Workshops that feed presses, moulding machines and machining centres still lift parts by hand from pallet to machine to bench. They need a light-duty overhead gantry robot with two axes, travel and lift, that carries work over a row of stations. It stands on the hall's concrete floor, since roofs and walls may not be loaded, and leaves the floor between its supports free.

It works two shifts inside a fence, at 5 to 40 °C, in dust and some oil mist. A power or air failure must not drop the load. Electrics follow EN 60204-1; the control cabinet is a separate order. Customers' grippers fit four M10 screws on a 110 mm square and two 8 mm dowels. A light gripper for flat, smooth parts comes with the robot.

We expect to sell 60 a year. The maker is a general machinery builder with machining, fabrication and assembly halls, and has foundries, forges, moulders, press shops, heat treaters and coaters within reach.

| Target | Value |
|---|---|
| Payload at the tool face, gripper included | 200 kg |
| Travel between end stops | 5.6 m |
| Lift | 0.8 m |
| Speed, travel and lift | at least 1.4 and 0.7 m/s |
| Lowest tool face above floor | at most 0.95 m |
| Free floor between supports | at least 5.2 m |
| Length, depth, height in use | at most 7.8, 0.9, 3.4 m |
| Sag as the full load passes mid-travel | at most 3 mm |
| Repeatability | 0.5 mm |
| Mass | at most 1,000 kg |
| Supply | 400 V three-phase, motors 4 kW in all; air 6 bar |
| Light gripper | parts of 4 kg |
| Guides without hand oiling | 6 months |
| Works cost | €26,000 |

## Design

## What the load does

I allow 85 kg for the carriage with its drives and 49 kg for the lifting part. With 200 kg of payload, 334 kg travels (3.3 kN) and 249 kg lifts (2.44 kN).

- **Controlled stop:** 7.6 m/s² on 334 kg takes 2.54 kN. From 1.57 m/s that needs 162 mm, plus 31 mm for 20 ms of delay.
- **Failed stop, drive torque off:** ½ × 334 × 1.57² = 412 J, about 450 J with the rotating parts. Over 100 mm of absorber at 80 % efficiency this is 5.6 kN, or at most 17 m/s². This case sizes rollers, columns and stops.

## One beam, two columns, a ram at its side

| Choice | Taken | Rejected | Why it loses |
|---|---|---|---|
| Bridge | one beam, ram beside it | two beams, ram between | a second beam with rails adds 260 kg: 890 + 260 is over 1,000 kg |
| Beam | aluminium extrusion, 180 kg | steel box 150 × 150 × 6.3, equally stiff, 200 kg | needs rail pads and 236 threads in a 7 m weldment |
| Lift | one rigid ram | telescope | saves height we don't need; adds a second set of guides |
| Guides | V rails and rollers | ball rails | want a finer seat over 7 m and covers against dust |
| Travel drive | rack | toothed belt | at 1 MN per unit strain, two 3.5 m legs stretch 4 mm under 2.54 kN |

A third column would stand in the free floor. Two, 6,400 mm apart on 600 mm base plates, leave 5.8 m.

## Keeping the sag under 3 mm

The beam is 136 × 180 mm with a second moment of about 39 × 10⁶ mm⁴. On plain heads, with seats 200 mm inward, it spans 6.0 m and sags 5.4 mm as a simple span. So each head gets a haunch with seats out to 900 mm. The free span falls to 4.6 m and the sag to 3,275 × 4,600³ / (48 × 70,000 × 39 × 10⁶) = 2.4 mm. Stress is only 9 MPa; stiffness sets the section.

The columns are 180 mm square tube with 5 mm wall. In a failed stop each takes 2.8 kN at beam height, and the beam's weight on the haunch adds 1.5 kN m. Together they give 58 MPa at the cable window, the weakest section. The ram's centre is 266 mm out from the column's centre and the base plate reaches 370 mm, so the payload stands over the base.

## Rollers that carry an overhung ram

Four groups of two V rollers guide each axis. Payload and ram hang 132 mm outside the beam's rails, whose V lines would meet 210 mm apart: 2,443 × 132 / 210 = 1.54 kN, or 380 N of thrust a roller if shared evenly. Two opposed rows of tapered rollers take that.

The hard case is the ram in a failed stop. Its roller groups are only 248 mm apart and the tool face is up to 1,035 mm below the beam's centre. With the payload's centre at the tool face, the lower group sees about 18 kN, 9 kN a roller if shared evenly, against a static rating of 30 kN. Each 100 mm that the payload's centre hangs lower adds 1.4 kN to the group.

Six rollers have concentric hubs and set position. Ten have eccentric hubs with 0.75 mm of throw and set the preload.

The ram is 1,300 mm long: 810 of stroke, 420 of carriage and two 35 mm buffers. At the top it reaches 3.0 m.

## Two drives, one pinion

Both axes use the same module 2 pinion with 30 teeth, 30 mm in pitch radius.

| Axis | Motor, reducer | Needs | Gives |
|---|---|---|---|
| Travel | 1.5 kW, 6:1, 110 N m | 2.77 kN in a stop, rotating parts included | 0.93 kN rated, 2.79 kN peak; 1.57 m/s |
| Lift | 2.5 kW, 12:1, 260 N m | 2.44 kN held, 4.3 kN at the rack in a stop, 5.2 kN with the rotating parts | 2.99 kN rated, 6.58 kN at its torque limit; 0.78 m/s |

The lift motor's full peak, 8.98 kN at the rack, would put 269 N m on a 260 N m reducer, so the drive's torque limit is set at 2.2 times the rated torque, 198 N m there; a stop needs 130 N m. Holding the load takes 2,443 × 0.03 / 12 = 6.1 N m at the motor, and the spring brake holds 14 N m without power. That one brake is not enough while someone works under the ram or takes off the lift drive. So the ram also has a lock, an M16 screw in a block under the carriage plate. The screw is ordered with thread up to its head: a stock M16 × 70 has only 44 mm of it, and its plain shank would jam in the block before the tip reached the ram. With the ram 60 mm short of its top and the isolator locked off, the screw is turned 10 mm into a hole in the ram's side and carries the 2.44 kN. That puts 15 MPa on the hole, 91 MPa of bending in the screw and 8.3 kN on the block's two M8 screws together. In running, a 20 mm spacer under the screw's head keeps its tip 10 mm off the ram. A ram that can't be raised is let down on its buffers instead.

The lift reducer is right-angled, so its motor lies along the beam, just above it.

## Stopping before the column

The limit switches trip 200 mm before the absorbers touch, just over the 193 mm stopping distance. Two absorbers at each end take 800 J. With their stroke used up, the tool plate is still 31 mm from the column flange. On the lift, a slow-down switch 90 mm before the buffers stops a ram that isn't creeping.

## Sixty a year: two dies and no other tooling

The cost aim rules out castings and mouldings with their own tools. Only the two extrusions earn a die.

| Pieces | Material | Process and what it asks |
|---|---|---|
| Columns, heads | S235 | tube sawn, plate flame or laser cut, welded, painted; shims level the seats |
| Beam, ram | 6063-T6 | extruded; rail and rack seats milled, so a bowed length cleans up |
| Rails | 42CrMo4 | milled, V hardened, ground; short butting lengths |
| Nut strips | S235 | sawn, drilled, tapped |
| Carriage plate, cheeks, housings, end plates, lock block | 6061-T6 | milled from plate; inside corners suit the cutter |
| Pinions | 16MnCr5 | turned, hobbed, case-hardened |
| Chain and sensor brackets | S235 | laser, bent, powder coated |
| Trays | DX51D | laser, bent |
| Tool posts | C45 | turned from hexagon bar |

Servos, reducers, racks, track rollers, absorbers, switches and energy chains are bought.

## Lines, oil and the light gripper

Four motor and encoder cables, a signal cable and an air hose start at a plate on the far column. They rise inside it and follow a tray to the travel chain. Three rollers carry the chain's upper run, which hangs free for 1.8 m at most. The hose and a tool lead go on through the lift chain. Separate leads earth beam and trays.

A dispenser feeds eight felts that wipe and oil the rails: 125 ml at 0.24 ml a pulse gives 520 pulses.

The gripper has two 125 mm suction cups of 500 N each, two thirds of what 0.6 bar of vacuum pulls on their area. When both axes stop at once, a dry 4 kg part asks only 4 × (9.81 + 7.6 + 7.6 / 0.5) = 130 N. A check valve shuts the vacuum in if air or power fails; how long it then holds an oily part is to be timed before release.

Power failing at speed sets the cups' size. The lift's spring brake then pulls 14 × 12 / 0.03 / 0.94 = 5.96 kN at the rack. Ram, gripper and part weigh just 49 + 4 + 4 = 57 kg, and the rotor counts there as at least 120 kg, four times the travel's 30 kg at twice the ratio. So the ram brakes at (5,960 − 57 × 9.81) / 177 = 30.5 m/s², while the absorbers may stop the carriage at 17 m/s². On an oily part, at friction 0.1, this asks 4 × (9.81 + 30.5 + 17 / 0.1) = 841 N of the 1,000 N; a brake with twice its rated torque would ask 976 N. Two 60 mm cups, with 230 N, would drop even a dry part, which asks 297 N. The price is that a part must offer each cup a flat face 125 mm across. The cups sit 530 mm apart, so a part under 655 mm long needs a bar with closer holes, which isn't in the model yet.

## Building and servicing it

1. Anchor the columns and bolt on the heads.
2. Dress the beam on trestles with strips, rails, racks and seats; lift it on and shim it.
3. Roll the carriage on from one end, set the preload through eyes in the roller housings, and fit the stop blocks.
4. Lower the ram through its rollers; mount the drives and set the backlash.
5. Fit chains, tool and lines; test both brakes and the ram's lock under load.

A felt is changed by taking off one cap.

## Check against the brief

| Target | Verdict |
|---|---|
| Payload 200 kg | met by calculation, 2.44 of 2.99 kN held at the lift's rack and 9 of 30 kN on a roller; load test due |
| Travel 5.6 m | met, 5.615 m between stops; 5.2 m between limit switches |
| Lift 0.8 m | just met, 0.81 m between buffers and 0.80 m between limit switches; the last 90 mm toward a buffer only at creep speed |
| Speeds | met, 1.57 and 0.78 m/s |
| Lowest tool face | met, 0.86 m |
| Free floor | met, 5.8 m |
| Length, depth, height | met, 7.0, 0.82 and 3.0 m |
| Sag 3 mm | 2.4 mm in bending on rigid heads; twist and the heads' give are to be tested |
| Repeatability 0.5 mm | to be tested; travel play is 0.07 in the teeth plus 0.07 from 8 arcmin |
| Mass | 790 kg by the first estimate, about 890 kg summed over the pieces; to be weighed |
| Supply | met, 1.5 + 2.5 kW at 400 V |
| Gripper 4 kg | met by calculation for parts from 655 mm long, 841 of 1,000 N in a failed stop at friction 0.1; test with oily parts due |
| Six months' oil | 125 ml lasts 260 days at two pulses a day; whether that keeps the rails oiled is to be tested; racks are greased by hand |
| Gripper interface | met, four M10 on a 110 mm square and two 8 mm dowels |
| EN 60204-1 | to be tested |
| Two shifts, 5 to 40 °C | not shown; rack and roller life are to be worked out, and so is the beam's bow, since over that range it grows about 2.6 mm more than its steel rails |
| Works cost | not costed yet, to be summed against €26,000 before release; served by two dies only, welded columns, one pinion and open rails |

Weak spots that stay open:

- The lower roller housings pass the column heads with 3 mm of room, so the beam must be set straight on its seats.
- A loaded travel stop takes nearly all of the motor's peak force and of the 200 mm behind the limit switch; the absorbers catch what is left. It is to be measured at full load; if it runs long, the flags must move inward.
- The rails are open, and dust is left to the felts. If a dust test shows wear, the rails need covers.
- A gripper or part that reaches back to the column flanges must stay well under 200 mm wide along the beam: at 205 mm it touches them once the absorbers' stroke is used up, and the buffers can give a little more. Buyers must still be asked whether their parts keep to this; wider ones need the columns farther apart.

design.py (build123d, millimetres) builds the pieces and their assembly, and ends with product, the parts list, where each made piece names the folder of its shop programs. Its other words: bodies: what moves as one, the first standing still; joins: how the copies of a body hold; joints: a tree, each at 0 in the pose drawn; holds_by: the pair that keeps a setting, or hand, or load; stops: copies that meet at the end of a range; couples: gears, screws, belts and cables; cables: drawn only; order: each copy with the way it comes from, and how far; show: about six seconds of the product at work; stands: false if it is held, hung or bolted down; mounted: what a wall, door or bench holds; slings: cloth or cord fast to two bodies; carries: the load of its use; yearly: how many are made in a year; spec: the ratings, loads, sizes and flows of such a product; drives: what moves each axis; tools: tool points with their payload; unit: two parts of one bought reducer or screw. Part 1 of 4:

FILE: design.py
"""Light-duty overhead gantry robot: 5.6 m of travel along a 7 m beam on two columns, and 0.8 m of lift, both on V rails with rack drives."""
import math
from contextlib import contextmanager

from build123d import *


# ---------------------------------------------------------------- sizes

# Standard fasteners, by thread diameter
PITCH = {5: 0.8, 6: 1, 8: 1.25, 10: 1.5, 12: 1.75, 16: 2}
CORE = {5: 4.2, 6: 5, 8: 6.8, 10: 8.5, 12: 10.2, 16: 14}  # tap drill
CLEAR = {5: 5.5, 6: 6.6, 8: 9, 10: 11, 12: 13.5, 16: 17.5, 20: 24}
TAPPED = {5: 13, 6: 15, 8: 20}  # length of a blind thread in aluminium
COUNTERBORE = {6: 11, 8: 14, 10: 18}
CAP_HEAD = {5: 8.5, 6: 10, 8: 13, 10: 16, 12: 18, 16: 24}  # ISO 4762
CAP_KEY = {5: 4, 6: 5, 8: 6, 10: 8, 12: 10, 16: 14}
SMALL_KEY = {5: 3, 6: 4, 8: 5}  # ISO 7380 and ISO 10642
BUTTON_HEAD = {5: 9.5, 6: 10.5}
SINK = 2.24  # ISO 10642 head, in thread diameters
WASHER = {8: (8.4, 16, 1.6), 12: (13, 24, 2.5)}  # ISO 7089
G8, G4 = (9.73, 0.907, 8.8), (13.16, 1.337, 11.8)  # G1/8 and G1/4: major diameter, pitch, tap drill

# Cut edges that a hand or a cable meets are broken: on flame-cut plate, and on sheet and sawn ends
PLATE_BREAK, EDGE_BREAK = 1, 0.3

# Columns
SPAN = 6400
COLUMN, COLUMN_WALL, COLUMN_R = 180, 5, 9
BASE_T, BASE_FRONT, BASE_SIDE, BASE_R = 20, -370, 600, 15
ANCHORS = [(x, y) for x in (BASE_FRONT + 50, BASE_FRONT + BASE_SIDE - 50) for y in (-250, 250)]  # for M20 floor anchors
JACKS = [(x, math.copysign(185, y)) for x, y in ANCHORS]
DRAINS, DRAIN_D = [(0, 0), (-195, 0)], 12
EARTH = (130, 0)  # M8 for the cabinet's earth lead
JOINT_Z, FLANGE, FLANGE_T, FLANGE_R = 1430, 380, 20, 5
FLANGE_BOLTS = [(x, y) for x in (-155, 155) for y in (-155, 155)]
CABLE_SLOT, BELLY_SLOT = (130, 50), (180, 50)
TUBE_L = JOINT_Z - FLANGE_T - BASE_T
RIB_OUT, RIB_DOWN, RIB_NOSE, RIB_T = 95, 78, 5, 12
SKIN_T, SKIN_R = 5, 8  # plate of foot and head, and its inside bend radius
FOOT_OUT, FOOT_KNEE, FOOT_SLOPE, FOOT_W = 210, 440, 35, 160
WINDOW, WINDOW_Z = (126, 140, 10), 300  # cable window in the column
INLET, INLET_T, BLANK_T, RECEPTACLE_TAIL = (160, 180, 6), 4, 2, 14
INLET_SCREWS = [(x, z) for x in (-70, 70) for z in (-80, 80)]
INLET_PORTS = [(-45 + 18 * k, 50 * (k % 3 - 1)) for k in range(6)]  # five receptacles, then G1/4 for air
# Receptacles: coupling thread, mounting thread, angle of the coding key. No two take the same lead
RECEPTACLES = {"Lift power": (23, 20, 0), "Lift encoder": (17, 16, 0), "Travel power": (23, 20, 80), "Travel encoder": (17, 16, 80), "Signal": (12, 16, 0)}
MOUNT_PITCH = 1.5
MOUNTS = {d: [p for p, (_, mount, _) in zip(INLET_PORTS, RECEPTACLES.values()) if mount == d] for d in (20, 16)}
TRUNK_D = (11, 8, 11, 8, 9, 8)  # lift power and encoder, travel power and encoder, signals, air
LANES = [66 + 13 * k for k in range(6)]  # x of the six lines in the tray and the travel chain
GROMMET_T, GROMMET_SLIT, GROMMET_LEDGE = 10, 0.4, 3
SQUEEZE = {"flame": 4, "laser": 2, "mill": 1}  # a grommet's oversize, by how its slot is cut

# Column heads; distances run inward from the column's centre
POST, POST_WALL, POST_R, POST_AT = (230, 90), 5, 8, 82
HEAD_W, HEAD_Z, HEAD_TOP_Z, HEAD_TOP_T = 230, 1635, 1785, 12
POST_L = HEAD_Z - JOINT_Z - FLANGE_T
HEAD_H = HEAD_TOP_Z - HEAD_TOP_T - HEAD_Z
BELLY_OUT, BELLY_IN, OUTER_SLOPE, INNER_SLOPE = -182, 235, 60, 10.5
HEAD_FROM, HEAD_TO = -265, 955
SEATS_AT = (-225, 200, 760, 900)
HEAD_CABLE_X, HEAD_SLOT, HEAD_SLOT_R = 60, (90, 50), 8
HEAD_LANES = [x - sum(LANES) / len(LANES) for x in LANES]
BOND, TRAY_BOND = (70, -150), (100, 60)  # M6 for the leads that earth the beam and the tray

# Extrusions; a T slot is opening, lip, cavity width, depth
SLOT_8, SLOT_6 = (8.2, 4.5, 17, 13), (6.2, 3, 12.6, 9.5)
TIP_GROOVE = 1  # in the floor of the slots of rails, racks and chain channel, whose screws fill their nuts
BEAM_L, BEAM_W, BEAM_H, BEAM_R, BEAM_X, BEAM_Z = 6985, 136, 180, 3, -57, 1890
BEAM_VOID, BEAM_PORT_D = (146, 90), 13
BEAM_PORTS = [(x, y) for x in (-41, 41) for y in (-68, 68)]
BEAM_CHAMBERS = [(-54.75, 0, 7.5, 104), (51.75, 0, 7.5, 104)]  # centre, width, height
SHOULDER, RIB_PITCH = 3, 22
SEAT_SLOT = 20
NUT_WINDOW, NUT_WINDOW_DEEP = (33, 12), 4  # where slot nuts for the user's fittings drop in
WINDOWS_AT = sorted(end * (2516 + 138 * group + 44 * k) for end in (-1, 1) for group in range(2) for k in range(3))  # from the middle
WINDOW_ROWS = (-RIB_PITCH, 0, RIB_PITCH)
NUT_WINDOWS = [(along, row) for row in WINDOW_ROWS for along in WINDOWS_AT]
RAM_L, RAM_W, RAM_D, RAM_R, RAM_BOTTOM = 1300, 144, 86, 2, -1005
RAM_VOID, RAM_BOSS, RAM_THREAD, RAM_LAND = (60, 118), 17, 25, 2
RAM_PORTS = [(x, y) for x in (-22, 22) for y in (-51, 51)]

# V rails, racks and their nut strips
RAIL_W, RAIL_T, RAIL_LAND, RAIL_SCREW_LINE, RAIL_PITCH, RAIL_BORE = 46, 18, 2, 16, 85, 10.5
RAIL_APEX = RAIL_W + RAIL_LAND / 2
RAIL_L, END_RAIL_L, RAM_RAIL_L, RAILS_IN_ROW, RAIL_END_SCREW = 1205, 428, 1275, 5, 20
RAIL_ROOM = 2  # between a row of rails and each keyed stop block
RAIL_HOLES, END_RAIL_HOLES = (sorted([RAIL_PITCH * (k - (count - 1) / 2) for k in range(count)] + [s * (length / 2 - RAIL_END_SCREW) for s in (-1, 1)])
                              for length, count in ((RAIL_L, 14), (END_RAIL_L, 5)))
BEAM_GAUGE, RAM_GAUGE = 58, 43  # from the middle to a rail's inner edge
RAM_RAIL_AT = RAM_BOTTOM + RAM_L / 2
MODULE, TEETH, PRESSURE, BACKLASH = 2, 30, 20, 0.07
TOOTH, PITCH_R = math.pi * MODULE, MODULE * TEETH / 2
RACK, RACK_TEETH, RACK_GAP, RACK_SCREW_LINE, RACK_BORE, RACKS_IN_ROW = 24, 160, 0.2, 8, 8, 6  # a stock module 2 rack
RACK_L = RACK_TEETH * TOOTH
RACK_HOLES = [RACK_L / 8 * (k - 3.5) for k in range(8)]
RACK_BACK = 47
RAM_RACK_AT = RAM_BOTTOM + RAM_L - (RACK_L - RACK_GAP) / 2  # it butts on the ram's cap, so the load does not hang on friction
TOP_SLOT = RACK_BACK - RACK_SCREW_LINE
SEAT_CORNERS, SEAT_RELIEF = [(-BEAM_W / 2, s * BEAM_GAUGE) for s in (-1, 1)] + [(RACK_BACK, BEAM_H / 2)], 1  # a groove at the foot of each shoulder
STRIP_8, STRIP_6, RAIL_STRIP_L, RACK_STRIP_L = (16, 8), (12, 6), 1203, 1004  # rails and racks butt, their strips don't

# End stops
STOP_L, STOP_H, STOP_OUT, STOP_BORE = 50, 172, 70, 12.5
STOP_SCREWS = [(x, y * (BEAM_GAUGE + RAIL_SCREW_LINE)) for x in (-12, 12) for y in (-1, 1)]
STOP_NOTCH = (2 * BEAM_GAUGE + 0.4, SHOULDER + 0.2)
STOP_KEY, STOP_KEY_IN_BEAM, STOP_KEYWAY = (63, 16, 10), 3, (70, 16, 10.3)  # DIN 6885 A; the block is keyed to the beam
STOP_BUFFERS = [(-55, 45), (55, 45)]  # across, out from the beam
BUFFER_D, BUFFER_TIP, BUFFER_L, BUFFER_STUD = 40, 14, 35, 14
# Two shock absorbers on each cheek meet the buffers before the ram can reach a column. They take 800 J; the rated load at full speed brings 450
ABSORBER_D, ABSORBER_BODY, ABSORBER_STROKE, ABSORBER_ROD, ABSORBER_CAP, ABSORBER_STUD = 32, 185, 100, 12, (25, 15), (12, 14)
ABSORBER_L = ABSORBER_BODY + ABSORBER_STROKE + ABSORBER_CAP[1]
END_STRIP_L = END_RAIL_L + RAIL_ROOM + STOP_L
END_STRIP_HOLES = [x - (END_STRIP_L - END_RAIL_L) / 2 for x in END_RAIL_HOLES] + [x + (END_STRIP_L - STOP_L) / 2 for x, _ in STOP_SCREWS[::2]]

# Flags; each switch has a track of its own and stays covered up to the hard stop
FLAG, FLAG_BORE, FLAG_SCREWS = (120, 16, 20), 8, [(-40, 0), (40, 0)]
TRAVEL_FLAG_L, TRAVEL_FLAG_T, TRAVEL_FLAG_LEG, TRAVEL_FLAG_FROM, TRAVEL_FLAG_TO, TRAVEL_FLAG_SCREWS = 340, 2, 18, 32, 110, (-140, 140)
TRAVEL_OVERRUN = 200  # from a limit switch's trip to the absorbers; the loaded carriage stops in 195 with 20 ms of delay
LIFT_SLOW, LIFT_OVERRUN = 90, 5  # from the buffers to the slow-down switch, which stops a ram that doesn't creep, and to the limit switches

# Beam seats and cable tray, across from the beam's centre, but TRAY_X from the columns' centre
SEAT_FROM, SEAT_TO, SEAT_W, SEAT_BORE = -53, 100, 60, 9
SHIM_T = 1  # shims of 0 to 2 mm level the seats on the welded heads
SEAT_T = BEAM_Z - BEAM_H / 2 - HEAD_TOP_Z - SHIM_T
SEAT_SCREWS = [(x, y) for x in (-SEAT_SLOT, SEAT_SLOT) for y in (-15, 15)]
SEAT_BOLTS = [(84, -15), (84, 15)]
TRAY_X, TRAY_W, TRAY_H, TRAY_T, TRAY_FROM, TRAYS, TRAY_PITCH = 100, 112, 40, 2, -3165, 3, 695
TRAY_L = 3 * TRAY_PITCH
TRAY_SCREWS = [(x, k * TRAY_PITCH) for x in (-20, 20) for k in (-1, 0, 1)]
TRAY_BRACKET, TRAY_BRACKET_FROM, TRAY_BRACKET_TO, TRAY_LIP = (40, 5), -45, 212, 48
TRAY_LINK, TRAY_LINK_SCREWS = (70, 60, 4), [(x, y) for x in (-20, 20) for y in (-15, 15)]  # joins and bonds two trays
TRAY_EARTH = (TRAY_W / 2, TRAY_H / 2, 20 - TRAY_L / 2)

# V rollers and their housings
ROLLER_D, ROLLER_W, ROLLER_APEX, ROLLER_RELIEF, ROLLER_BORE = 66, 20, 25, 24, 30
ROLLER_OUT, ROLLER_PITCH = 20, 68  # carriage face to the V; roller to roller
SLEEVE_D, SLEEVE_L, SLEEVE_FLANGE, SLEEVE_HEX, SLEEVE_OUT, SLEEVE_BORE, SLEEVE_THREAD = 20, 10, 36, 22, 36, (17, 10), 22
SLEEVE_SEAT = SLEEVE_L + 0.5
ECCENTRIC, FIT, LEAD_IN = 0.75, 0.02, 0.5
HOUSING_IN, HOUSING_OUT, HOUSING_FRONT, HOUSING_BACK, HOUSING_T, HOUSING_ROOF = -80, 86, -34, 38, 36, 3
HOUSING_ROOM, HOUSING_PASS, HOUSING_WAIST, HOUSING_BORE = 70, -23, (16, 10), 7
HOUSING_EYE = 34  # a 22 mm socket turns the eccentric through it, with the rail in place
HOUSING_SCREWS = [(-67, 30.5), (0, 30.5)]
FELT_AT, FELT_T, FELT_SQUEEZE, OIL_AT, OIL_D, OIL_PORT = 77, 10, 2, -5, 5, 8
FELT_CAP, FELT_CAP_SCREWS = (30, 35, 6), [(-12, -9), (-12, 9)]  # from the felt's middle

# Carriage; heights are from the beam's centre
CARRIAGE_Y = 60
PLATE_L, PLATE_BOTTOM, PLATE_TOP, PLATE_T = 568, -170, 250, 40
SEAT_X = BEAM_X - BEAM_W / 2
PLATE_BACK = SEAT_X - RAIL_T / 2 - ROLLER_OUT
PLATE_FRONT = PLATE_BACK - PLATE_T
RAM_BACK = PLATE_FRONT - ROLLER_OUT - RAIL_T / 2
RAM_X = RAM_BACK - RAM_D / 2
CHEEK_T, CHEEK_FRONT, CHEEK_NOTCH, CHEEK_NOTCH_H, CHEEK_R, CHEEK_BORE = 16, -260, -146, 114, 6.5, 9
CHEEK_BACK = PLATE_BACK + HOUSING_T
CHEEK_SCREWS = [(PLATE_FRONT + PLATE_T / 2, v) for v in (-95, -25, 25, 215)]
ARM_Y, ARM_TOP, ARM_SCREWS = -82, 245, (164, 212)
GUARD, GUARD_OFF, GUARD_SCREWS, GUARD_BORE = (54, 25, 22), 55, (-15, 15), 7
CLIP_D, CLIP_W, CLIP_AXIS, CLIP_SCREW, CLIP_END, CLIP_T = 8, 15, 6.8, 14, 21.5, 2
CLIP_Y, STAY_X, STAY_L, STAY_STUD = 204, PLATE_BACK + HOUSING_T / 2, 60, 10
DISTRIBUTOR_Y, DISTRIBUTOR, DISTRIBUTOR_SCREW, OUTLET, OUTLET_L, LINK_D = 245, (56, 30, 24), 21, 14, 8, 8
BOX, BOX_Y, BOX_SCREWS, BOX_FLOOR = (40, 196, 44), -182, (-86, 22), 10
BOX_PORTS = [(-82, 22, 8), (-67, 22, 8), (86, 10, 8), (73, 10, 8), (60, 10, 8), (82, 31, 12)]  # along, up, thread
BOX_TOOL_PORT = (42, 22, 8)
# Ram lock: a screw in a block under the carriage plate enters the ram's side; a spacer under its head parks it.
# Its M16x70 is ordered with thread up to the head; a stock one has 44 mm of thread and would jam in the block
LOCK_X, LOCK_T, LOCK_FROM, LOCK_TO, LOCK_EDGE, LOCK_FOOT = RAM_X + 17, 30, -132, -76, -94, -158
LOCK_SCREWS, LOCK_BORE, LOCK_SPACER = [(PLATE_FRONT + 12, y) for y in (-146, -106)], 12, (26, 20)
LOCK_LIFT, LOCK_DEEP = 740, 12
LOCK_HOLE = PLATE_BOTTOM - LOCK_T / 2 - RAM_BOTTOM - LOCK_LIFT  # from the ram's lower end

# Drives; both reducers are ordered with the same keyed shaft, so that one pinion serves
PINION_REACH, PINION_L, PINION_HUB, SHAFT_D, SHAFT_L, COLLAR_D = 66, 49, 42, 25, 41, 35
KEY, KEY_IN_SHAFT, KEY_IN_HUB = (32, 8, 7), 4, 3.3  # DIN 6885 A
CAP_D, CAP_T, CAP_POCKET_D, CAP_POCKET = 31, 6, 32, 7
TRAVEL_DRIVE = (BEAM_X + RACK_BACK - RACK + MODULE - PITCH_R, (ARM_Y + CHEEK_T / 2 - PLATE_L / 2 - CHEEK_T) / 2, BEAM_H / 2 + 1 + PINION_REACH)
LIFT_DRIVE = (PLATE_BACK, -RAM_GAUGE + RACK - MODULE + PITCH_R, 180)
TRAVEL_RATIO, LIFT_RATIO = 6, 12
TRAVEL_FRAME, TRAVEL_PILOT, TRAVEL_CIRCLE = 90, 68, 80
LIFT_FRAME, LIFT_BODY, LIFT_PILOT, LIFT_CIRCLE, LIFT_FLANGE_T, LIFT_INPUT, LIFT_BORE = 115, 114, 110, 130, 12, 115, 70
PILOT_L, REDUCER_L, ADAPTER_L, INPUT_L = 4, 120, 46, 74
CLAMP_D, CLAMP_AT, CLAMP_SCREW, ACCESS_D = 46, -17, 15.5, 12
SERVO, SERVO_PILOT, SERVO_CIRCLE, SERVO_FLANGE_T, SERVO_SHAFT, SERVO_SHAFT_L = 100, 95, 115, 10, 19, 40
TRAVEL_SERVO_L, LIFT_SERVO_L, BRAKE_L, ENCODER_L, ENCODER_D, ROTOR_D, POWER_AT = 115, 135, 45, 40, 86, 55, 60
POWER_PLUG, ENCODER_PLUG = (23, 32, 60), (17, 28, 48)  # coupling thread, height, reach
DRIVE_PLATE_FROM, DRIVE_PLATE_TO, DRIVE_PLATE_T, EAR_T, EAR_END = -48, 96, 20, 20, -15
DRIVE_PLATE_W = 2 * (ARM_Y + CHEEK_T / 2 - TRAVEL_DRIVE[1])
EAR_TOP = TRAVEL_DRIVE[2] - DRIVE_PLATE_T
DRIVE_SLOTS = [(x, y * (DRIVE_PLATE_W - CHEEK_T) / 2) for x in (-28, 32) for y in (-1, 1)]  # they set the backlash
DRIVE_SLOT_L = 12
SHROUD, SHROUD_H, SHROUD_ROOM = (-46, 54, -59, 59, 3), 44, (74, 74, 8.5)
SHROUD_STEP, SHROUD_ROOF, SHROUD_SCREWS, SHROUD_BORE = 24, 20, [(-10, -48), (-10, 48)], 16
TRAVEL_SENSORS = [(BEAM_X + BEAM_W / 2 + x - TRAVEL_DRIVE[0], y) for x, y in ((-10, -90), (12, -62))]  # for the near end, for the far end
SENSOR_L, SENSOR_GAP, SENSOR_EYE_D = 62, 2, 12.5
CHAIN_ARM, CHAIN_ARM_T, CHAIN_ARM_SCREWS = (58, 217, -40, 87), 4, [(74, -20), (74, 60)]

# Energy chains
CHAIN_W, CHAIN_H, CHAIN_PITCH, CHAIN_R, CHAIN_SIDE, CHAIN_PIN = 100, 45, 40, 100, 8, 14
CHAIN_BAR, CHAIN_BAR_IN, CHAIN_END, CHAIN_FOOT, CHAIN_SCREWS = (20, 3.5), 3.5, 60, 7, (-30, 30)
COMB, COMB_UNDER, COMB_GAP, COMB_PITCH = (14, 4), 6, (9, 4), 12
TRAVEL_LINKS, TRAVEL_CHAIN_Y = 83, -160
CHAIN_ROLLERS, CHAIN_ROLLER_Z = (400, 1200, 2000), 78  # they carry the upper run, which hangs free for 1.8 m at most
CHAIN_ROLLER_D, CHAIN_ROLLER_W, CHAIN_ROLLER_FLANGE, SPINDLE_D, SPINDLE_STUD = 60, 104, (76, 8), 12, 12
TRAVEL_CHAIN_Z = BEAM_Z - BEAM_H / 2 + TRAY_T + CHAIN_H / 2
LIFT_LINKS, LIFT_CHAIN_X, LIFT_CHAIN_FIXED, LIFT_CHAIN_MOVING = 39, -364, 100, -760
LIFT_CHAIN_Y = RAM_W / 2 - CHAIN_H / 2 - 2 * CHAIN_R
BRACKET_T, BRACKET_FROM, BRACKET_END, BRACKET_CUT, BRACKET_SCREWS = 4, -55, -429, 45, (-42, 80)
CHANNEL_T, CHANNEL_FROM, CHANNEL_L, CHANNEL_LAP = 3, -885, 980, 33
CHANNEL_SCREWS = [40 + 225 * k for k in range(5)]
SLOW_TRACK = 20
LIFT_SENSORS = [(0, 12), (0, 68), (SLOW_TRACK, 40)]  # from the ram's centre, height: upper limit, lower limit, slow-down
SENSOR_BRACKET = (0, 80, 43, 90)  # bottom, height, foot, upright
SENSOR_BRACKET_Y, SENSOR_BRACKET_SCREWS = 115, [(147, 22), (147, 58)]

# Ram ends and tool, from the ram's centre. The 200 kg hang on the tool plate; the two cups are a light gripper for 4 kg,
# which asks 841 of their 1,000 N when absorbers and spring brake stop an oily part.
END_T, END_BACK, CAP_FRONT, TOOL_FRONT, END_R, END_BORE = 20, 115, -45, -70, 5, 11
RAM_BUFFERS = [(PLATE_FRONT + PLATE_T / 2 - RAM_X, y) for y in (-38, 38)]
TOOL_SCREWS = [(x, y) for x in (-55, 55) for y in (-55, 55)]  # tool face: four M10 on a 110 square, two 8 mm dowels
TOOL_DOWELS, DOWEL, DOWEL_PRESS = [(-15, 0), (55, 0)], (8, 20), 0.02
HOSE_X, HOSE_Y, HOSE_SLOT, TOOL_LEAD_D = -58, 9, (34, 14), 5
TOOL_FLANGE_T, STALK_L, STALK_HEX, STALK_THREAD = 8, 205, 14, 14
STALKS = [(x, y) for x in (-31, 31) for y in (-21, 21)]
MANIFOLD, GALLERY_AT, GALLERY_DEEP, PORT_DEEP, BAR_GROOVE = (80, 60, 120), 80, 86, (9, 12), 30.2
BAR, BAR_SCREWS, CUP_AT = (560, 30, 10), (-24, 24), 265
STEM_L, STEM_THREAD, STEM_SHANK, STEM_PLAIN, STEM_BORE, CUP_PORT, ELBOW_PORT, STEM_HEX = 107, 10, 23, 6, 80, 10, 6, 19
EJECTOR, CUP_D = (30, 44, 104), 125

# Travel until the absorbers touch the buffers. With their stroke used up, the tool plate is still 30 from the column flanges.
STROKE = BEAM_L / 2 - STOP_L - BUFFER_L - ABSORBER_L - PLATE_L / 2 - CHEEK_T
TRAVEL_RANGE = [-STROKE - CARRIAGE_Y, STROKE - CARRIAGE_Y]
LIFT_RANGE = [PLATE_TOP + BUFFER_L - RAM_BOTTOM - RAM_L, PLATE_BOTTOM - BUFFER_L - RAM_BOTTOM]

# Roller groups on the carriage plate: centre, way to the felt, way off the rail, eccentric sleeves.
# The upper travel rollers and the lower lift rollers on the rack's side are datums; the others set the preload and the lift's backlash.
TRAVEL_ROLLER, LIFT_ROLLER = (gauge + RAIL_APEX + ROLLER_APEX for gauge in (BEAM_GAUGE, RAM_GAUGE))
TRAVEL_GROUPS = [((s * (PLATE_L / 2 - HOUSING_OUT), t * TRAVEL_ROLLER), (s, 0), (0, t), t < 0) for t in (1, -1) for s in (-1, 1)]
LIFT_GROUPS = [((s * LIFT_ROLLER, v), (0, t), (s, 0), s > 0 or t > 0) for t, v in ((1, PLATE_TOP - HOUSING_OUT), (-1, PLATE_BOTTOM + HOUSING_OUT)) for s in (-1, 1)]

# ---------------------------------------------------------------- helpers

X, Y, Z = Vector(1, 0, 0), Vector(0, 1, 0), Vector(0, 0, 1)
UP, DOWN = (Align.CENTER, Align.CENTER, Align.MIN), (Align.CENTER, Align.CENTER, Align.MAX)


def at(origin, z=Z, x=None):
    """A place with its z axis, and its x axis where that matters."""
    return Plane(origin=origin, z_dir=z, x_dir=x).location


def on(points, z, way=Z):
    """Places on a face square to z."""
    return [at((x, y, z), way, X) for x, y in points]


def bolt_circle(d):
    return [(sx * d / 8**0.5, sy * d / 8**0.5) for sx in (-1, 1) for sy in (-1, 1)]


def spot(group, along, off):
    """A point of a roller group on the carriage plate."""
    (y, v), (ay, av), (oy, ov), _ = group
    return (y + along * ay + off * oy, v + along * av + off * ov)


def sleeve_holes(groups):
    return [spot(g, s * ROLLER_PITCH / 2 - ECCENTRIC * g[3], 0) for g in groups for s in (-1, 1)]


def housing_holes(groups):
    return [spot(g, *p) for g in groups for p in HOUSING_SCREWS]


def oblong(x0, x1, y0, y1, r):
    return [(x0, y0, r), (x1, y0, r), (x1, y1, r), (x0, y1, r)]


def outline(points):
    """A polygon; a third number rounds that corner."""
    with BuildSketch() as sketch:
        Polygon(*[p[:2] for p in points], align=None)
        for x, y, r in (p for p in points if len(p) > 2):
            fillet(sketch.vertices().sort_by_distance((x, y, 0))[0], r)
    return sketch.sketch


def lathed(points):
    """Revolves (radius, z) points about z into the part that is being built."""
    revolve(Plane.XZ * outline(points), Axis.Z)


def bent(line, t, r):
    """Section of a sheet of thickness t that lies left of the line, bent at inside radius r."""
    ways = [(Vector(*b) - Vector(*a)).normalized() for a, b in zip(line, line[1:])]
    near, far = [], []
    for k, p in enumerate(line):
        before, after = ways[max(k - 1, 0)], ways[min(k, len(ways) - 1)]
        q = Vector(*p) + Z.cross(before + after) * (t / (1 + before.dot(after)))
        radii = ((), ()) if before == after else ((r + t,), (r,)) if before.cross(after).Z > 0 else ((r,), (r + t,))
        near.append((*p, *radii[0]))
        far.append((q.X, q.Y, *radii[1]))
    return outline(near + far[::-1])


def tapped(d):
    """Blind thread at the current places, drilled three pitches deeper."""
    Hole(d / 2, TAPPED[d])
    Hole(CORE[d] / 2, TAPPED[d] + 3 * PITCH[d])


def counterbored(d, depth):
    CounterBoreHole(CLEAR[d] / 2, COUNTERBORE[d] / 2, depth)


def countersunk(d):
    CounterSinkHole(CLEAR[d] / 2, SINK * d / 2, counter_sink_angle=90)


def lead_in(d):
    """Chamfers the mouth of a bore at the current places."""
    Cone(d / 2, d / 2 + LEAD_IN, LEAD_IN, align=DOWN, mode=Mode.SUBTRACT)


def break_edges(part, size, *ends):
    """Chamfers the outline of the lowest (0) or the highest (-1) face of the part that is being built."""
    chamfer([edge for end in ends for edge in part.faces().sort_by(Axis.Z)[end].outer_wire().edges()], size)


def break_rim(part, t):
    """Chamfers both sides of the cut rim of a bent sheet of thickness t that runs along z."""
    rim = [face for face in part.faces() if any(abs(edge.length - t) < 0.01 for edge in face.edges())]
    chamfer([edge for face in rim for edge in face.edges() if abs(edge.length - t) > 0.01], EDGE_BREAK)


def hexagon(across, z0, z1, mode=Mode.ADD):
    with BuildSketch(Plane.XY.offset(z0)) as sketch:
        RegularPolygon(across / 2, 6, major_radius=False)
    extrude(sketch.sketch, z1 - z0, mode=mode)


def t_slot(size, groove=0):
    """A T slot under a face that looks along +y; a groove in its floor clears the screws' tips."""
    opening, lip, width, depth = size
    half = [(opening / 2, 1), (opening / 2, -lip), (width / 2, -lip), (width / 2, -depth)]
    if groove:
        half += [(opening / 2, -depth), (opening / 2, -depth - groove)]
    return outline(half + [(-x, y) for x, y in half[::-1]])


def thread(d, pitch, start, end, male):
    return {"male": male, "d": d, "pitch": pitch, "from": list(start), "to": list(end)}


# ---------------------------------------------------------------- columns and heads

def rise(angle):
    return math.tan(math.radians(angle))


FOOT_END = FOOT_OUT - SKIN_T * math.sin(math.radians(FOOT_SLOPE))
FOOT_LINE = [(FOOT_END - FOOT_OUT, FOOT_KNEE + FOOT_END * rise(FOOT_SLOPE)), (-FOOT_OUT, FOOT_KNEE), (-FOOT_OUT, 0)]
OUTER_END, INNER_END = (HEAD_H - SKIN_T * math.cos(math.radians(a)) for a in (OUTER_SLOPE, INNER_SLOPE))
BELLY_LINE = [(BELLY_OUT - OUTER_END / rise(OUTER_SLOPE), OUTER_END), (BELLY_OUT, 0), (BELLY_IN, 0), (BELLY_IN + INNER_END / rise(INNER_SLOPE), INNER_END)]
HEAD_BOLTS = [(BEAM_X + x, s + y) for s in SEATS_AT for x, y in SEAT_BOLTS]


def make_base_plate():
    with BuildPart() as plate:
        extrude(outline(oblong(BASE_FRONT, BASE_FRONT + BASE_SIDE, -BASE_SIDE / 2, BASE_SIDE / 2, BASE_R)), BASE_T)
        break_edges(plate, PLATE_BREAK, -1)
        for places, d in ((ANCHORS, CLEAR[20]), (JACKS, 16), (DRAINS, DRAIN_D), ([EARTH], 8)):
            with Locations(*places):
                Hole(d / 2)
        with Locations(*on(ANCHORS, BASE_T)):
            lead_in(CLEAR[20])
    return plate.part


def make_column_tube():
    with BuildPart() as tube:
        with BuildSketch():
            RectangleRounded(COLUMN, COLUMN, COLUMN_R)
            RectangleRounded(COLUMN - 2 * COLUMN_WALL, COLUMN - 2 * COLUMN_WALL, COLUMN_R - COLUMN_WALL, mode=Mode.SUBTRACT)
        extrude(amount=TUBE_L)
        with BuildSketch(Plane((0, COLUMN / 2, WINDOW_Z - BASE_T), X, Y)):
            RectangleRounded(*WINDOW)
            with Locations(*INLET_SCREWS):
                Circle(5 / 2)
        extrude(amount=-COLUMN_WALL, mode=Mode.SUBTRACT)
    return tube.part


def make_foot_cheek():
    with BuildPart() as cheek:
        extrude(outline([(0, 0), (0, FOOT_KNEE + FOOT_OUT * rise(FOOT_SLOPE)), (*FOOT_LINE[1], SKIN_R + SKIN_T), FOOT_LINE[2]]), SKIN_T)
        break_edges(cheek, EDGE_BREAK, 0, -1)
    return cheek.part


def make_foot_cover():
    with BuildPart() as cover:
        extrude(bent(FOOT_LINE, SKIN_T, SKIN_R), FOOT_W / 2 - SKIN_T, both=True)
    return cover.part


def flange(bolt_hole, ledge=0):
    with BuildPart() as plate:
        with BuildSketch():
            RectangleRounded(FLANGE, FLANGE, FLANGE_R)
            SlotOverall(*[size - 2 * ledge for size in CABLE_SLOT], mode=Mode.SUBTRACT)
        extrude(amount=FLANGE_T)
        break_edges(plate, PLATE_BREAK, 0, -1)
        with Locations(*FLANGE_BOLTS):
            Hole(bolt_hole / 2)
        with Locations(*on(FLANGE_BOLTS, 0, -Z)):
            lead_in(bolt_hole)
    return plate.part


def make_column_flange():
    """Its slot is the smaller, so that the grommet rests on it."""
    return flange(16, GROMMET_LEDGE)


def make_head_flange():
    return flange(CLEAR[16])


def grommet(slot, squeeze, lines, r=None):
    """Squeezed into a slot, where it grips the lines; each hole is slit to the edge, so that a line is laid in with its plugs on."""
    length, width = (size + squeeze for size in slot)
    with BuildPart() as rubber:
        with BuildSketch():
            if r:
                RectangleRounded(length, width, r + squeeze / 2)
            else:
                SlotOverall(length, width)
            for x, d in lines:
                with Locations((x, 0)):
                    Circle(d / 2, mode=Mode.SUBTRACT)
                    Rectangle(GROMMET_SLIT, width, align=(Align.CENTER, Align.MIN), mode=Mode.SUBTRACT)
        extrude(amount=GROMMET_T)
    return rubber.part


def make_column_grommet():
    return grommet(CABLE_SLOT, SQUEEZE["flame"], zip((x for x, _ in INLET_PORTS), TRUNK_D))


def make_head_grommet():
    return grommet(HEAD_SLOT, SQUEEZE["laser"], zip(HEAD_LANES, TRUNK_D), HEAD_SLOT_R)


def make_flange_rib():
    with BuildPart() as rib:
        extrude(outline([(0, 0), (0, -RIB_DOWN), (RIB_NOSE, -RIB_DOWN), (RIB_OUT, -RIB_NOSE), (RIB_OUT, 0)]), RIB_T)
    return rib.part


def make_head_post():
    with BuildPart() as post:
        with BuildSketch():
            RectangleRounded(*POST, POST_R)
            RectangleRounded(POST[0] - 2 * POST_WALL, POST[1] - 2 * POST_WALL, POST_R - POST_WALL, mode=Mode.SUBTRACT)
        extrude(amount=POST_L)
    return post.part


def make_head_cheek():
    tip = BELLY_LINE[3]
    with BuildPart() as cheek:
        extrude(outline([(BELLY_OUT - HEAD_H / rise(OUTER_SLOPE), HEAD_H), *[(*p, SKIN_R + SKIN_T) for p in BELLY_LINE[1:3]], tip, (tip[0], HEAD_H)]), SKIN_T)
        break_edges(cheek, EDGE_BREAK, 0, -1)
    return cheek.part


def make_head_belly():
    with BuildPart() as belly:
        extrude(bent(BELLY_LINE, SKIN_T, SKIN_R), HEAD_W / 2 - SKIN_T, both=True)
        break_rim(belly, SKIN_T)
        with BuildSketch(Plane(origin=(0, 0, 0), x_dir=Z, z_dir=Y)):
            SlotOverall(*BELLY_SLOT)
            with Locations((0, -POST_AT), (0, POST_AT)):
                Circle(DRAIN_D / 2)  # vents the posts
        extrude(amount=SKIN_T, mode=Mode.SUBTRACT)
        chamfer([edge for face in belly.faces().filter_by(Axis.Y) for wire in face.inner_wires() for edge in wire.edges()], EDGE_BREAK)
    return belly.part


def make_head_top():
    with BuildPart() as top:
        with BuildSketch():
            add(outline(oblong(-HEAD_W / 2, HEAD_W / 2, HEAD_FROM, HEAD_TO, 2)))
            with Locations((HEAD_CABLE_X, 0)):
                RectangleRounded(*HEAD_SLOT, HEAD_SLOT_R, mode=Mode.SUBTRACT)
        extrude(amount=HEAD_TOP_T)
        break_edges(top, EDGE_BREAK, 0, -1)
        for places, d in ((HEAD_BOLTS, 12), ([BOND, TRAY_BOND], 6)):
            with Locations(*places):
                Hole(d / 2)
    return top.part


def make_connector_plate():
    with BuildPart() as plate:
        with BuildSketch():
            RectangleRounded(*INLET)
        extrude(amount=INLET_T)
        for places, d in ((INLET_SCREWS, CLEAR[5]), (MOUNTS[20], 20), (MOUNTS[16], 16), (INLET_PORTS[5:], G4[0])):
            with Locations(*places):
                Hole(d / 2)
    return plate.part


def make_blank_cover():
    with BuildPart() as cover:
        with BuildSketch():
            RectangleRounded(*INLET)
        extrude(amount=BLANK_T)
        with Locations(*INLET_SCREWS):
            Hole(CLEAR[5] / 2)
    return cover.part


# ---------------------------------------------------------------- beam, rails and racks

def beam_section():
    """The seats and shoulders of rails and rack are machined."""
    w, h = BEAM_W / 2, BEAM_H / 2
    with BuildSketch() as section:
        RectangleRounded(BEAM_W, BEAM_H, BEAM_R)
        with Locations((-w, 0)):
            Rectangle(2 * SHOULDER, 2 * BEAM_GAUGE)  # the rails lie against this land
        with Locations((RACK_BACK + SHOULDER, h)):
            Rectangle(2 * SHOULDER, 2 * SHOULDER)  # and the rack against this one
        with Locations(*SEAT_CORNERS):
            Circle(SEAT_RELIEF, mode=Mode.SUBTRACT)
        SlotOverall(*BEAM_VOID, rotation=90, mode=Mode.SUBTRACT)
        for x, y, width, height in BEAM_CHAMBERS:
            with Locations((x, y)):
                RectangleRounded(width, height, 2, mode=Mode.SUBTRACT)
        with Locations(*BEAM_PORTS):
            Circle(BEAM_PORT_D / 2, mode=Mode.SUBTRACT)
        with Locations(*[Location((-w, s * (BEAM_GAUGE + RAIL_SCREW_LINE)), 90) for s in (-1, 1)]):
            add(t_slot(SLOT_8, TIP_GROOVE), mode=Mode.SUBTRACT)
        with Locations(*[Location((s * SEAT_SLOT, -h), 180) for s in (-1, 1)]):
            add(t_slot(SLOT_8), mode=Mode.SUBTRACT)
        with Locations(*[Location((x, k * RIB_PITCH), turn) for x, turn in ((-w - SHOULDER, 90), (w, -90)) for k in range(-2, 3)], (-TOP_SLOT, h)):
            add(t_slot(SLOT_6), mode=Mode.SUBTRACT)
        with Locations((TOP_SLOT, h)):
            add(t_slot(SLOT_6, TIP_GROOVE), mode=Mode.SUBTRACT)
    return section.sketch


CHAIN_ROLLER_TAPS = [(BEAM_W / 2, CHAIN_ROLLER_Z, -y) for y in CHAIN_ROLLERS]
BEAM_LAND = Plane((-BEAM_W / 2 - SHOULDER, 0, 0), Z, -X)
STOP_KEYWAYS = [(end * (BEAM_L - STOP_L) / 2, 0) for end in (-1, 1)]


def make_beam():
    with BuildPart() as beam:
        extrude(beam_section(), BEAM_L / 2, both=True)
        chamfer([edge for face in beam.faces().filter_by(Axis.Z) for edge in face.edges()], EDGE_BREAK)
        with BuildSketch(BEAM_LAND):
            with Locations(*NUT_WINDOWS):
                SlotOverall(*NUT_WINDOW)
        extrude(amount=-NUT_WINDOW_DEEP, mode=Mode.SUBTRACT)
        with BuildSketch(BEAM_LAND):
            with Locations(*NUT_WINDOWS):
                SlotOverall(*[size + 2 * EDGE_BREAK for size in NUT_WINDOW])
        extrude(amount=-EDGE_BREAK, taper=45, mode=Mode.SUBTRACT)
        with BuildSketch(BEAM_LAND):
            with Locations(*STOP_KEYWAYS):
                SlotOverall(*STOP_KEY[:2], rotation=90)
        extrude(amount=-STOP_KEY_IN_BEAM, mode=Mode.SUBTRACT)
        with Locations(*[at(p, X) for p in CHAIN_ROLLER_TAPS]):
            Hole(8 / 2, SPINDLE_STUD + 2)
            Hole(CORE[8] / 2, SPINDLE_STUD + 2 + 3 * PITCH[8])
    return beam.part


def rail_section():
    """Across the rail from its inner edge, up from its seat: a 90 degree V with a land at its tip."""
    root = RAIL_APEX - RAIL_T / 2
    return [(0, 0), (root, 0), (RAIL_W, (RAIL_T - RAIL_LAND) / 2), (RAIL_W, (RAIL_T + RAIL_LAND) / 2), (root, RAIL_T), (0, RAIL_T)]


def rail(length, holes):
    with BuildPart() as bar:
        extrude(Plane.YZ * outline(rail_section()), length / 2, both=True)
        with Locations(*[(x, RAIL_SCREW_LINE, RAIL_T) for x in holes]):
            counterbored(8, RAIL_BORE)
    return bar.part


def make_rail():
    return rail(RAIL_L, RAIL_HOLES)


def make_end_rail():
    return rail(END_RAIL_L, END_RAIL_HOLES)


def make_ram_rail():
    return rail(RAM_RAIL_L, RAIL_HOLES)


def nut_strip(section, length, holes, d):
    with BuildPart() as strip:
        Box(length, *section, align=DOWN)
        with Locations(*[(x, 0) for x in holes]):
            Hole(d / 2)
    return strip.part


def make_rail_strip():
    return nut_strip(STRIP_8, RAIL_STRIP_L, RAIL_HOLES, 8)


def make_end_strip():
    return nut_strip(STRIP_8, END_STRIP_L, END_STRIP_HOLES, 8)


def make_rack_strip():
    return nut_strip(STRIP_6, RACK_STRIP_L, RACK_HOLES, 6)


def make_stop_block():
    with BuildPart() as block:
        Box(STOP_L, STOP_H, STOP_OUT, align=UP)
        Box(STOP_L, *STOP_NOTCH, align=UP, mode=Mode.SUBTRACT)
        with BuildSketch():
            SlotOverall(*STOP_KEYWAY[:2], rotation=90)
        extrude(amount=STOP_KEYWAY[2], mode=Mode.SUBTRACT)
        with Locations(*on(STOP_SCREWS, STOP_OUT)):
            counterbored(8, STOP_BORE)
        with Locations(*[at((STOP_L / 2, y, z), X) for y, z in STOP_BUFFERS]):
            tapped(8)
    return block.part


TRAVEL_FLAG_LINE = [(TRAVEL_FLAG_LEG, TRAVEL_FLAG_TO), (0, TRAVEL_FLAG_TO), (0, TRAVEL_FLAG_FROM)]
TRAVEL_FLAG_HOLES = [(0, 2 * RIB_PITCH, z) for z in TRAVEL_FLAG_SCREWS]


def make_travel_flag():
    """An angle on the beam's back; its leg is turned over the beam at the near end, and away from it at the far end."""
    with BuildPart() as flag:
        extrude(bent(TRAVEL_FLAG_LINE, TRAVEL_FLAG_T, TRAVEL_FLAG_T), TRAVEL_FLAG_L / 2, both=True)
        break_rim(flag, TRAVEL_FLAG_T)
        with Locations(*[at(p, -X) for p in TRAVEL_FLAG_HOLES]):
            Hole(CLEAR[6] / 2, TRAVEL_FLAG_T)
    return flag.part


def make_lift_flag():
    with BuildPart() as flag:
        Box(*FLAG, align=UP)
        with Locations(*on(FLAG_SCREWS, FLAG[2])):
            counterbored(6, FLAG_BORE)
    return flag.part


def make_beam_seat():
    with BuildPart() as seat:
        with Locations(((SEAT_FROM + SEAT_TO) / 2, 0)):
            Box(SEAT_TO - SEAT_FROM, SEAT_W, SEAT_T, align=UP)
        with Locations(*on(SEAT_SCREWS, 0, -Z)):
            counterbored(8, SEAT_BORE)
        with Locations(*SEAT_BOLTS):
            Hole(CLEAR[12] / 2)
    return seat.part


def make_seat_shim():
    """Slotted, so that it slides under a seat whose screws are slack."""
    with BuildPart() as shim:
        with BuildSketch():
            add(outline(oblong(SEAT_FROM, SEAT_TO, -SEAT_W / 2, SEAT_W / 2, 2)))
            with Locations(*[(x + SEAT_W / 2, y) for x, y in SEAT_BOLTS]):
                SlotCenterToCenter(SEAT_W, CLEAR[12], mode=Mode.SUBTRACT)
        extrude(amount=SHIM_T)
    return shim.part


TRAY_BRACKET_SCREWS = [(-SEAT_SLOT, 0), (SEAT_SLOT, 0)]
TRAY_BRACKET_TAPS = [(TRAY_X - BEAM_X + x, 0) for x, y in TRAY_SCREWS if y == 0]
TRAY_LINE = [(-TRAY_W / 2, TRAY_H), (-TRAY_W / 2, 0), (TRAY_W / 2, 0), (TRAY_W / 2, TRAY_H)]
TRAY_HOLES = (TRAY_SCREWS + [(x, y - math.copysign(TRAY_L / 2, y)) for x, y in TRAY_LINK_SCREWS]
              + [(x, TRAVEL_CHAIN_Y + CHAIN_END / 2 - TRAY_FROM - TRAYS * TRAY_L / 2) for x in CHAIN_SCREWS])
TRAY_BRACKET_LINE = [(TRAY_BRACKET_TO, 0), (TRAY_BRACKET_FROM, 0), (TRAY_BRACKET_FROM, -TRAY_LIP)]


def make_tray_bracket():
    """Lies under the beam by y = 0, with its front end turned down."""
    width, t = TRAY_BRACKET
    with BuildPart() as bracket:
        extrude(bent(TRAY_BRACKET_LINE, t, t), width / 2, both=True)
        for places, d in ((TRAY_BRACKET_SCREWS, CLEAR[8]), (TRAY_BRACKET_TAPS, 5)):
            with Locations(*[at((x, 0, 0), Y) for x, _ in places]):
                Hole(d / 2, t)
    return bracket.part


def make_flat_bracket():
    """The tray's bracket over a column head."""
    width, t = TRAY_BRACKET
    with BuildPart() as bracket:
        extrude(outline(oblong(TRAY_BRACKET_FROM, TRAY_BRACKET_TO, -width / 2, width / 2, 3)), t)
        for places, d in ((TRAY_BRACKET_SCREWS, CLEAR[8]), (TRAY_BRACKET_TAPS, 5)):
            with Locations(*places):
                Hole(d / 2)
    return bracket.part


def make_tray():
    with BuildPart() as tray:
        extrude(bent(TRAY_LINE, TRAY_T, TRAY_T), TRAY_L / 2, both=True)
        break_rim(tray, TRAY_T)
        with Locations(*[at((x, 0, -y), Y) for x, y in TRAY_HOLES]):
            Hole(CLEAR[5] / 2, 2 * TRAY_T)
        with Locations(at(TRAY_EARTH, X)):
            Hole(CLEAR[6] / 2, TRAY_T)
    return tray.part


def make_tray_link():
    with BuildPart() as link:
        with BuildSketch():
            RectangleRounded(*TRAY_LINK[:2], 4)
        extrude(amount=TRAY_LINK[2])
        with Locations(*TRAY_LINK_SCREWS):
            Hole(5 / 2)
    return link.part


# ---------------------------------------------------------------- rollers and carriage

def felt_cap_place(hand):
    """On the housing's back, behind the felt."""
    return at((hand * FELT_AT, HOUSING_BACK, HOUSING_T / 2), Y, hand * X)


def housing(hand):
    """Covers two rollers; the felt slides in from the back, at the end that hand points to."""
    depth, (waist, waist_to) = HOUSING_T - HOUSING_ROOF, HOUSING_WAIST
    rollers = [(s * ROLLER_PITCH / 2, 0) for s in (-1, 1)]
    with BuildPart() as cover:
        extrude(outline(oblong(*sorted((hand * HOUSING_IN, hand * HOUSING_OUT)), HOUSING_FRONT, HOUSING_BACK, 1)), HOUSING_T)
        with BuildSketch():
            with Locations(*rollers):
                Circle(HOUSING_ROOM / 2)
            with Locations((0, (waist_to + HOUSING_PASS) / 2)):
                SlotCenterToCenter(waist_to - HOUSING_PASS, waist, rotation=90)
            with Locations((0, HOUSING_PASS)):
                Rectangle(2 * HOUSING_OUT, HOUSING_ROOM, align=(Align.CENTER, Align.MAX))
            with Locations((hand * FELT_AT, 0)):
                Rectangle(FELT_T, 2 * HOUSING_BACK)
        extrude(amount=depth, mode=Mode.SUBTRACT)
        with Locations(*rollers):
            Hole(HOUSING_EYE / 2)
        with Locations(*[(hand * x, y, HOUSING_T) for x, y in HOUSING_SCREWS]):
            counterbored(6, HOUSING_BORE)
        with Locations(*[felt_cap_place(hand) * Pos(*p) for p in FELT_CAP_SCREWS]):
            tapped(5)
    return cover.part


def make_right_housing():
    return housing(1)


def make_left_housing():
    return housing(-1)


def make_felt_wiper():
    """x runs off the rail, y out from the carriage plate; its back lies flat on the cap, and the V is cut short, to press on the rail."""
    apex, depth = -ROLLER_APEX - FELT_SQUEEZE, HOUSING_T - HOUSING_ROOF
    mouth = apex - HOUSING_FRONT
    with BuildPart() as felt:
        extrude(outline([(HOUSING_FRONT, 0), (HOUSING_BACK, 0), (HOUSING_BACK, depth), (HOUSING_FRONT, depth), (HOUSING_FRONT, ROLLER_OUT + mouth), (apex, ROLLER_OUT), (HOUSING_FRONT, ROLLER_OUT - mouth)]), FELT_T)
    return felt.part


FELT_CAP_TO = HOUSING_OUT - FELT_AT


def make_felt_cap():
    """Shuts the felt's slot; the oil port is on the origin."""
    with BuildPart() as cap:
        with Locations((FELT_CAP_TO, 0)):
            Box(*FELT_CAP, align=(Align.MAX, Align.CENTER, Align.MIN))
        Hole(6 / 2)
        with Locations(*FELT_CAP_SCREWS):
            Hole(CLEAR[5] / 2)
    return cap.part


LIFT_CENTRE = LIFT_DRIVE[1:]
LIFT_BOLTS = [(LIFT_CENTRE[0] + y, LIFT_CENTRE[1] + v) for y, v in bolt_circle(LIFT_CIRCLE)]
OIL_HOLES = [spot(g, FELT_AT, OIL_AT) for g in TRAVEL_GROUPS]
LINK_HOLES = [(-DISTRIBUTOR_Y, 0), (DISTRIBUTOR_Y, 0)]
DISTRIBUTOR_HOLES = [(y + s * DISTRIBUTOR_SCREW, 0) for y, _ in LINK_HOLES for s in (-1, 1)]
ARM_HOLES = [(ARM_Y, v) for v in ARM_SCREWS]
GUARDS = [(RACK / 2, LIFT_CENTRE[1] + s * GUARD_OFF) for s in (-1, 1)]
GUARD_HOLES = [(y + along, v) for y, v in GUARDS for along in GUARD_SCREWS]
CLIP_HOLE = (CLIP_Y, PLATE_TOP, PLATE_T / 2)


def make_carriage_plate():
    """x along the beam, y up; the ram's side is z = 0."""
    with BuildPart() as plate:
        extrude(outline(oblong(-PLATE_L / 2, PLATE_L / 2, PLATE_BOTTOM, PLATE_TOP, 1)), PLATE_T)
        for groups, roller_face, way in ((TRAVEL_GROUPS, PLATE_T, Z), (LIFT_GROUPS, 0, -Z)):
            with Locations(*on(sleeve_holes(groups), roller_face, way)):
                Hole(SLEEVE_D / 2, SLEEVE_SEAT)
                lead_in(SLEEVE_D)
                Hole(10 / 2, SLEEVE_SEAT + SLEEVE_THREAD)
                Hole(CORE[10] / 2, SLEEVE_SEAT + SLEEVE_THREAD + 3 * PITCH[10])
            with Locations(*on(housing_holes(groups), roller_face, way)):
                tapped(6)
        with Locations(*on([LIFT_CENTRE], PLATE_T)):
            CounterBoreHole(LIFT_BORE / 2, LIFT_PILOT / 2, PILOT_L + 1)
            lead_in(LIFT_PILOT)
        with Locations(*on(LIFT_BOLTS, PLATE_T)):
            tapped(8)
        with Locations(*on(ARM_HOLES, 0, -Z)):
            counterbored(8, CHEEK_BORE)
        with Locations(*on(GUARD_HOLES, 0, -Z), at(CLIP_HOLE, Y)):
            tapped(6)
        with Locations(*on(OIL_HOLES, 0, -Z)):
            Hole(6 / 2, OIL_PORT)
            Hole(OIL_D / 2)
        with Locations(*LINK_HOLES):
            Hole(LINK_D / 2)
        with Locations(*on(DISTRIBUTOR_HOLES + SENSOR_BRACKET_SCREWS, 0, -Z)):
            tapped(5)
        with Locations(*[at((s * PLATE_L / 2, v, PLATE_T / 2), s * X) for s in (-1, 1) for _, v in CHEEK_SCREWS],
                       *[at((y, PLATE_BOTTOM, x - PLATE_FRONT), -Y) for x, y in LOCK_SCREWS]):
            tapped(8)
        with Locations(*[at((BOX_Y + y, PLATE_TOP, PLATE_T / 2), Y) for y in BOX_SCREWS]):
            tapped(5)
    return plate.part


def make_pinion_guard():
    """Shuts the gap between carriage and ram, above and below the lift pinion."""
    with BuildPart() as guard:
        Box(*GUARD, align=UP)
        with Locations(*[(x, 0, GUARD[2]) for x in GUARD_SCREWS]):
            counterbored(6, GUARD_BORE)
    return guard.part


CHEEK_LOW = [(CHEEK_FRONT, PLATE_TOP, 8), (CHEEK_FRONT, PLATE_BOTTOM, 8), (CHEEK_BACK, PLATE_BOTTOM, 2), (CHEEK_BACK, -CHEEK_NOTCH_H, 2), (CHEEK_NOTCH, -CHEEK_NOTCH_H, CHEEK_R)]
EAR = [(EAR_END, EAR_TOP - EAR_T, 2), (EAR_END, EAR_TOP, 2), (CHEEK_BACK, EAR_TOP, CHEEK_R)]
FAR_CHEEK = CHEEK_LOW + [(CHEEK_NOTCH, CHEEK_NOTCH_H, CHEEK_R), (CHEEK_BACK, CHEEK_NOTCH_H, 2), (CHEEK_BACK, PLATE_TOP, 8)]

NEAR_CHEEK = CHEEK_LOW + [(CHEEK_NOTCH, EAR_TOP - EAR_T, CHEEK_R), *EAR, (CHEEK_BACK, PLATE_TOP, 8)]
DRIVE_ARM = [(PLATE_BACK, ARM_TOP, 1), (PLATE_BACK, EAR_TOP - EAR_T, 1), *EAR, (CHEEK_BACK, ARM_TOP, 8)]
EAR_TAPS = [(TRAVEL_DRIVE[0] + x, EAR_TOP, CHEEK_T / 2) for x, _ in DRIVE_SLOTS[::2]]
STAY_TAP = (STAY_X, ARM_TOP, CHEEK_T / 2)
ABSORBER_TAPS = [(SEAT_X - out, v) for v, out in STOP_BUFFERS]


def make_near_cheek():
    with BuildPart() as cheek:
        extrude(outline(NEAR_CHEEK), CHEEK_T)
        with Locations(*on(CHEEK_SCREWS, CHEEK_T)):
            counterbored(8, CHEEK_BORE)
        with Locations(*ABSORBER_TAPS):
            Hole(ABSORBER_STUD[0] / 2)
        with Locations(*[at(p, Y) for p in EAR_TAPS]):
            Hole(8 / 2, EAR_T)
        with Locations(*[at((CHEEK_FRONT, v, CHEEK_T / 2), -X) for v in BRACKET_SCREWS]):
            tapped(6)
    return cheek.part


def make_far_cheek():
    with BuildPart() as cheek:
        extrude(outline(FAR_CHEEK), CHEEK_T)
        with Locations(*on(CHEEK_SCREWS, 0, -Z)):
            counterbored(8, CHEEK_BORE)
        with Locations(*ABSORBER_TAPS):
            Hole(ABSORBER_STUD[0] / 2)
    return cheek.part


def make_drive_arm():
    with BuildPart() as arm:
        extrude(outline(DRIVE_ARM), CHEEK_T)
        with Locations(*[at(p, Y) for p in EAR_TAPS]):
            Hole(8 / 2, EAR_T)
        with Locations(*[at((PLATE_BACK, v, CHEEK_T / 2), -X) for v in ARM_SCREWS]):
            tapped(8)
        with Locations(at(STAY_TAP, Y)):
            tapped(6)
    return arm.part


DRIVE_PLATE = oblong(DRIVE_PLATE_FROM, DRIVE_PLATE_TO, -DRIVE_PLATE_W / 2, DRIVE_PLATE_W / 2, 3)
CHAIN_ARM_FEET = [(TRAY_X - TRAVEL_DRIVE[0] + x, TRAVEL_CHAIN_Y + CHAIN_END / 2 - TRAVEL_DRIVE[1]) for x in CHAIN_SCREWS]


def make_drive_plate():
    with BuildPart() as plate:
        with BuildSketch():
            add(outline(DRIVE_PLATE))
            with Locations(*DRIVE_SLOTS):
                SlotOverall(DRIVE_SLOT_L, CLEAR[8], mode=Mode.SUBTRACT)
        extrude(amount=DRIVE_PLATE_T)
        for places, d in (([(0, 0)], TRAVEL_PILOT), (bolt_circle(TRAVEL_CIRCLE), CLEAR[6]), (TRAVEL_SENSORS, SENSOR_EYE_D), (CHAIN_ARM_SCREWS + SHROUD_SCREWS, 6)):
            with Locations(*places):
                Hole(d / 2)
        with Locations((0, 0, DRIVE_PLATE_T)):
            lead_in(TRAVEL_PILOT)
    return plate.part


def make_pinion_shroud():
    """Hangs under the drive plate by z = 0, round the travel pinion and over the rack."""
    with BuildPart() as shroud:
        with BuildSketch():
            add(outline(oblong(*SHROUD)))
            RectangleRounded(*SHROUD_ROOM, mode=Mode.SUBTRACT)
        extrude(amount=SHROUD_H)
        with Locations((SHROUD_STEP, 0, SHROUD_ROOF)):
            Box(SHROUD[1], 2 * SHROUD[3], SHROUD_H, align=(Align.MIN, Align.CENTER, Align.MIN), mode=Mode.SUBTRACT)
        with Locations(*on(SHROUD_SCREWS, SHROUD_H)):
            counterbored(6, SHROUD_BORE)
    return shroud.part


def make_pinion():
    """Involute teeth at the end z = 0, a keyed hub above them."""
    base, root, tip = PITCH_R * math.cos(math.radians(PRESSURE)), PITCH_R - 1.25 * MODULE, PITCH_R + MODULE

    def involute(r):
        angle = math.acos(min(base / r, 1))
        return math.tan(angle) - angle

    def flank(r, side, middle):
        angle = middle + side * ((TOOTH / 2 - BACKLASH) / (2 * PITCH_R) + involute(PITCH_R) - involute(r))
        return (r * math.cos(angle), r * math.sin(angle))

    radii = [root + (tip - root) * k / 6 for k in range(7)]
    with BuildPart() as pinion:
        with BuildSketch():
            with BuildLine():
                for middle in (2 * math.pi * k / TEETH for k in range(TEETH)):
                    Spline(*[flank(r, -1, middle) for r in radii])
                    RadiusArc(flank(tip, -1, middle), flank(tip, 1, middle), -tip)
                    Spline(*[flank(r, 1, middle) for r in radii[::-1]])
                    RadiusArc(flank(root, 1, middle), flank(root, -1, middle + 2 * math.pi / TEETH), -root)
            make_face()
        extrude(amount=RACK)
        lathed([(0, RACK), (PINION_HUB / 2, RACK), (PINION_HUB / 2, PINION_L - 1), (PINION_HUB / 2 - 1, PINION_L), (0, PINION_L)])
        with Locations(at((0, 0, 0), -Z)):
            CounterBoreHole(SHAFT_D / 2, CAP_POCKET_D / 2, CAP_POCKET)
        with Locations((0, 0, PINION_L)):
            Cone(SHAFT_D / 2, SHAFT_D / 2 + 0.5, 0.5, align=DOWN, mode=Mode.SUBTRACT)
        Box(SHAFT_D / 2 + KEY_IN_HUB, KEY[1], PINION_L, align=(Align.MIN, Align.CENTER, Align.MIN), mode=Mode.SUBTRACT)
    return pinion.part


def make_pinion_cap():
    with BuildPart() as cap:
        Cylinder(CAP_D / 2, CAP_T, align=DOWN)
        countersunk(8)
    return cap.part
